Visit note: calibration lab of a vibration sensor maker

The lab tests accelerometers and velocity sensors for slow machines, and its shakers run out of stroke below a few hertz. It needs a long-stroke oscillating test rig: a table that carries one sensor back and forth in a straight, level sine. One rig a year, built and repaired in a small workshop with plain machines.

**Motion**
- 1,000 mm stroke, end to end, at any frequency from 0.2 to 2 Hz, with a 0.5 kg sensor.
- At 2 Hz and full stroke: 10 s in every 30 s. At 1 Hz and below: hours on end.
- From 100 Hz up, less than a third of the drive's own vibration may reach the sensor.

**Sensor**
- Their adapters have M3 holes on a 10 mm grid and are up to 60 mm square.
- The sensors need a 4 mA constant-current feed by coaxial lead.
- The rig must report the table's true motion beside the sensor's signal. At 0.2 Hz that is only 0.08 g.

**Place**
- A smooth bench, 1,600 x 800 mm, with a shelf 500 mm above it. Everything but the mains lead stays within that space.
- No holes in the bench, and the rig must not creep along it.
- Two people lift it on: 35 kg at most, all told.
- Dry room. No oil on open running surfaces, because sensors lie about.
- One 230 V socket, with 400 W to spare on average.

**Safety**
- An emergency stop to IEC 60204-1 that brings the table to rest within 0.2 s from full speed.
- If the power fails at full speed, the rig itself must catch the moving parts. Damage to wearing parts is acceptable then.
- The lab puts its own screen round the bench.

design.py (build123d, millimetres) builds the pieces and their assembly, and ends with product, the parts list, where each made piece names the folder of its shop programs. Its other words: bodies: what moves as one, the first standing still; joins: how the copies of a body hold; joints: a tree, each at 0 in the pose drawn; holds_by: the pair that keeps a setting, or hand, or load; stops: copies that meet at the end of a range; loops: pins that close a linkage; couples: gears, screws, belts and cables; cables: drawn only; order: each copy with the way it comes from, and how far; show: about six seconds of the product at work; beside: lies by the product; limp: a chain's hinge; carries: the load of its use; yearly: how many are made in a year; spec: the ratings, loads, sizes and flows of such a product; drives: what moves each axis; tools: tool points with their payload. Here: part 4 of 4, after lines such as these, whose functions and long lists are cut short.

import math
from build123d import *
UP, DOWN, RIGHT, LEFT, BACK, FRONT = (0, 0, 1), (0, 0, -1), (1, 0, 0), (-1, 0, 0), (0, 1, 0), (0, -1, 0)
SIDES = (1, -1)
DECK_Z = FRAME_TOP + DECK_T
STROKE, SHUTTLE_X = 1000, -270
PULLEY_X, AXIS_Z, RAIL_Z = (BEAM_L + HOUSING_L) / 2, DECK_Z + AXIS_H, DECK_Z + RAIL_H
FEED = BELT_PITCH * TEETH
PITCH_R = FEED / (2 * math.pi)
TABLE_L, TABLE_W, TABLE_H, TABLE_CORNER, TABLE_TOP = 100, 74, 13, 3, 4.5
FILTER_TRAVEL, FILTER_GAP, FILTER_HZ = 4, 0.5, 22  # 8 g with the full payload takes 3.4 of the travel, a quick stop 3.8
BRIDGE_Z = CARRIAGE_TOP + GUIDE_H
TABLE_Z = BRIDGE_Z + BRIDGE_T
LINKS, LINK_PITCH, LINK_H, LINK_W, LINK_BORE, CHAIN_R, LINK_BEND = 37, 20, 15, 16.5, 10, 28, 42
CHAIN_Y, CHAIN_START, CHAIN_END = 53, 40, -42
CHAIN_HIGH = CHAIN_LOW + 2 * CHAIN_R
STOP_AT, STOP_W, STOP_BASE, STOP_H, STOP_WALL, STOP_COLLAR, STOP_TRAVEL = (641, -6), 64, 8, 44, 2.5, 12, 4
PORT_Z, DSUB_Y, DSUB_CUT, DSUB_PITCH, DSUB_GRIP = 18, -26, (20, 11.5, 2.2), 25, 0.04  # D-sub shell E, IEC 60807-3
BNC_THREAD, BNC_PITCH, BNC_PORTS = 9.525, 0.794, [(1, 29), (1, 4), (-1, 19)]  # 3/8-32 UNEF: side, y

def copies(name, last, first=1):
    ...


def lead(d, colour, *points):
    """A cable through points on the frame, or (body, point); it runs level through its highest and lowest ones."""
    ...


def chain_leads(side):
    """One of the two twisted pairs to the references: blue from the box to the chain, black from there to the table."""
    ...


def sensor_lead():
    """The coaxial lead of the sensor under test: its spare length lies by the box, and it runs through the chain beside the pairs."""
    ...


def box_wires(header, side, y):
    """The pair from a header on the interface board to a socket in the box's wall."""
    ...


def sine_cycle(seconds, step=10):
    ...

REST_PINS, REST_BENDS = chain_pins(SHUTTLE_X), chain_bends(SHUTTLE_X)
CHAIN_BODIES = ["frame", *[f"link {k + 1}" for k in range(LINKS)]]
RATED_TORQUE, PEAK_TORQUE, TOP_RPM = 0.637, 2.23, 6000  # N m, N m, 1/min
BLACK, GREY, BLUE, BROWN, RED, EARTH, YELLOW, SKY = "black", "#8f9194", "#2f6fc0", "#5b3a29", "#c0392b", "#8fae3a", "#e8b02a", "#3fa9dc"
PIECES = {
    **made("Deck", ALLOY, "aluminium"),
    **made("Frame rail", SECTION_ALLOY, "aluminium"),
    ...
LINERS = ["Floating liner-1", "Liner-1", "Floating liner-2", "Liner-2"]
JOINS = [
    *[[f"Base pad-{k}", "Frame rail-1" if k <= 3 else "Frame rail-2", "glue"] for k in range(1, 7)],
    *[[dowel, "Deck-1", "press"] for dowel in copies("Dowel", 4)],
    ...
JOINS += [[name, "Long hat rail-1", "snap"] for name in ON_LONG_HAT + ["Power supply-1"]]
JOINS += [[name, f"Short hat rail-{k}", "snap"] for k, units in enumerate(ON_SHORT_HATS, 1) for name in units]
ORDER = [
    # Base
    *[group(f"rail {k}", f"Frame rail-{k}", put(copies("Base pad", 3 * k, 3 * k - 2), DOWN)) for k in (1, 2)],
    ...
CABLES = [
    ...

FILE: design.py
    lead(2, BLUE, (265, 283, 143), (265, 284, 122), (274, 300, 114), (311, 356, 110), (330, 370, 132), (331, 372, 155.5)),
    lead(2, BLUE, (340, 405, 254.5), (341, 405, 264), (348, 405, 263), (349.5, 405, 247.5)),
    lead(2, BLUE, (340, 405, 155.5), (341, 405, 146), (348, 405, 147), (349.5, 405, 162.5)),
    # Service port and network
    lead(5, GREY, (636, -102, 63.5), (645, -88, 68), (662, -52, 92), (678, -20, 118), (655, 50, 126), (618, 120, 130), (570, 155, 112), (520, 200, 94), (470, 262, 68), (400, 275, 64),
         (345, 268, 140), (322, 274, 170), (297, 277, 174)),
    lead(5, YELLOW, (291, 318, 318), (295, 318, 336), (322, 316, 347), (360, 315, 320), (378, 315, 267), (378, 320, 190), (392, 308, 142), (427, 270, 97), (482, 235, 78), (554, 212, 108),
         (597, 215, 136), (570, 225, 173), (525, 225, 153), (497, 222, 110), (484, 252, 88), (452, 264, 115), (450, 266, 156), (494, 262, 135), (536, 256, 94), (536, 304, 74),
         (564, 314, 107), (614, 310, 114), (650, 290, 78), (610, 254, 60), (530, 250, 51), (480, 246, 52), (468, 219, 51.5)),
    # Measuring leads
    *chain_leads(1), *chain_leads(-1),
    *[wire for header, port in enumerate([(s, DSUB_Y) for s in SIDES] + BNC_PORTS) for wire in box_wires(header, *port)],
    sensor_lead(),
    lead(4, BLACK, (89, 200, 65), (112, 200, 65), (160, 190, 72), (215, 200, 90), (306, 202, 107), (350, 165, 97), (345, 128, 70), (300, 112, 50), (250, 118, 58),
         (232, 150, 86), (270, 215, 106), (322, 256, 140), (322, 275, 190), (297, 277, 195)),

    lead(4, BLACK, (89, 175, 65), (112, 175, 65), (165, 180, 80), (235, 225, 94), (318, 255, 104), (348, 272, 165), (325, 277, 210), (297, 277, 213)),
    lead(3, BLACK, (-479.5, 186, 59), (-500, 197, 61), (-520, 207, 64), (-531, 192, 64), (-534, 165, 62), (-529, 143, 58), (-517, 129, 57), (-500.5, 130, 59)),
]

product = {
    "name": "Oscillating beam rig for low-frequency sensors",
    "yearly": 1,
    "pieces": PIECES,
    "bodies": {
        "frame": [],
        "drive shaft": ["Drive shaft-1", "Pulley-1", "Key-1", "Key-3", "Circlip-1", *copies("Bearing inner ring", 2), "Coupling-1", "Motor rotor-1"],
        "idler shaft": ["Idler shaft-1", "Pulley-2", "Key-2", "Circlip-2", *copies("Bearing inner ring", 4, 3)],
        "carriage": ["Carriage plate-1", *copies("Bearing block", 4), *LINERS, *copies("Block screw", 8), "Tension anchor-1", "Fixed anchor-1",
                     *copies("Belt clamp", 2), *copies("Belt screw", 4), "Tension screw-1", *copies("Anchor washer", 4), *copies("Anchor screw", 4),
                     *copies("Guide rail", 2), *copies("Guide screw", 6), *copies("Filter pad", 4),
                     *copies("Magnet bar", 2), *copies("Bar screw", 4), *copies("Centring magnet", 2), "Damper yoke-1", "Damper vane-1", *copies("Vane screw", 4),
                     "Tow bracket-1", *copies("Tow screw", 2), "Chain moving end-1", *copies("Chain screw", 4, 3), *copies("Cable tie", 2)],
        "platform": ["Sensor table-1", "Filter frame-1", "Bridge-1", *copies("Guide runner", 2), *copies("Runner screw", 8), *copies("Bridge screw", 4),
                     *copies("Centring magnet", 4, 3), *copies("Damper magnet", 4), *copies("Table screw", 4),
                     "Sensor socket-1", "Lead grommet-1", "Reference board-1", "Reference plug-1", *copies("Reference screw", 4)],
        "stop button": ["Stop head-1"],
        **{f"link {k}": [f"Chain link-{k}"] for k in range(1, LINKS + 1)}},
    "joins": JOINS,
    "joints": [
        {"name": "stroke", "type": "slide", "on": "frame", "moves": "carriage", "at": [SHUTTLE_X, 0, RAIL_Z], "axis": RIGHT,
         "range": [-STROKE / 2 - SHUTTLE_X, STROKE / 2 - SHUTTLE_X]},
        {"name": "motor", "type": "hinge", "on": "frame", "moves": "drive shaft", "at": [PULLEY_X, 0, AXIS_Z], "axis": BACK},
        {"name": "idler", "type": "hinge", "on": "frame", "moves": "idler shaft", "at": [-PULLEY_X, 0, AXIS_Z], "axis": BACK},
        # Its inertia moves the platform; what centres it is the two pairs of repelling magnets, 86 N at the pads
        {"name": "filter", "type": "slide", "on": "carriage", "moves": "platform", "at": [SHUTTLE_X, 0, BRIDGE_Z], "axis": RIGHT,
         "range": [-FILTER_TRAVEL, FILTER_TRAVEL], "holds_by": "load"},
        {"name": "emergency stop", "type": "slide", "on": "frame", "moves": "stop button", "at": [*STOP_AT, DECK_Z + STOP_H + STOP_COLLAR], "axis": DOWN,
         "range": [0, STOP_TRAVEL]},
        *[{"name": f"chain {k + 1}", "type": "hinge", "on": CHAIN_BODIES[k], "moves": CHAIN_BODIES[k + 1], "at": [x, CHAIN_Y, z], "axis": BACK,
           "range": [-bend, LINK_BEND - bend], "limp": True} for k, ((x, z), bend) in enumerate(zip(REST_PINS, REST_BENDS))]],
    "loops": [{"between": [CHAIN_BODIES[-1], "carriage"], "at": [SHUTTLE_X + CHAIN_END, CHAIN_Y, CHAIN_HIGH], "axis": BACK}],
    "stops": [{"joint": "filter", "at": -FILTER_TRAVEL, "between": ["Filter frame-1", "Filter pad-1"]},
              {"joint": "filter", "at": FILTER_TRAVEL, "between": ["Filter frame-1", "Filter pad-3"]}],
    "couples": [{"follows": "motor", "drive": "stroke", "ratio": 360 / FEED, "between": ["Belt clamp-1", "Pulley-1"], "belt": "Belt-1"},
                {"follows": "idler", "drive": "stroke", "ratio": 360 / FEED, "between": ["Belt clamp-2", "Pulley-2"], "belt": "Belt-1"}],
    # With 0.5 kg it runs on at 1000 mm to 1.5 Hz, or at 2 Hz to 570 mm. 1000 mm at 2 Hz (8 g) takes 155 N at the peaks and 94 N rms: 10 s in every 30
    "drives": [{"joint": "stroke", "by": ["Motor stator-1", "Motor rotor-1"], "rated": int(1000 * RATED_TORQUE / PITCH_R),
                "peak": int(1000 * PEAK_TORQUE / PITCH_R), "speed": TOP_RPM * FEED / 60, "brake": False}],
    # A sensor's M3 screws may reach 4.5 into the table: the reference board lies under it
    "tools": [{"on": "Sensor table-1", "at": [SHUTTLE_X, 0, TABLE_Z + TABLE_H], "payload_kg": 0.5}],
    "cables": CABLES,
    "order": ORDER,
    "show": sine_cycle(4) + sine_cycle(2),
    "carries": [{"on": ["Sensor table-1"], "newtons": 5}],
    "beside": ["Panel foot-1"],  # the whole control panel stands free behind the base, joined only by its leads
    "spec": {"grams": 31000, "volts": 230, "watts": 400, "loads": [{"on": "Sensor table-1", "newtons": 39, "way": RIGHT, "at": [SHUTTLE_X, 0, TABLE_Z + TABLE_H]}]},
}
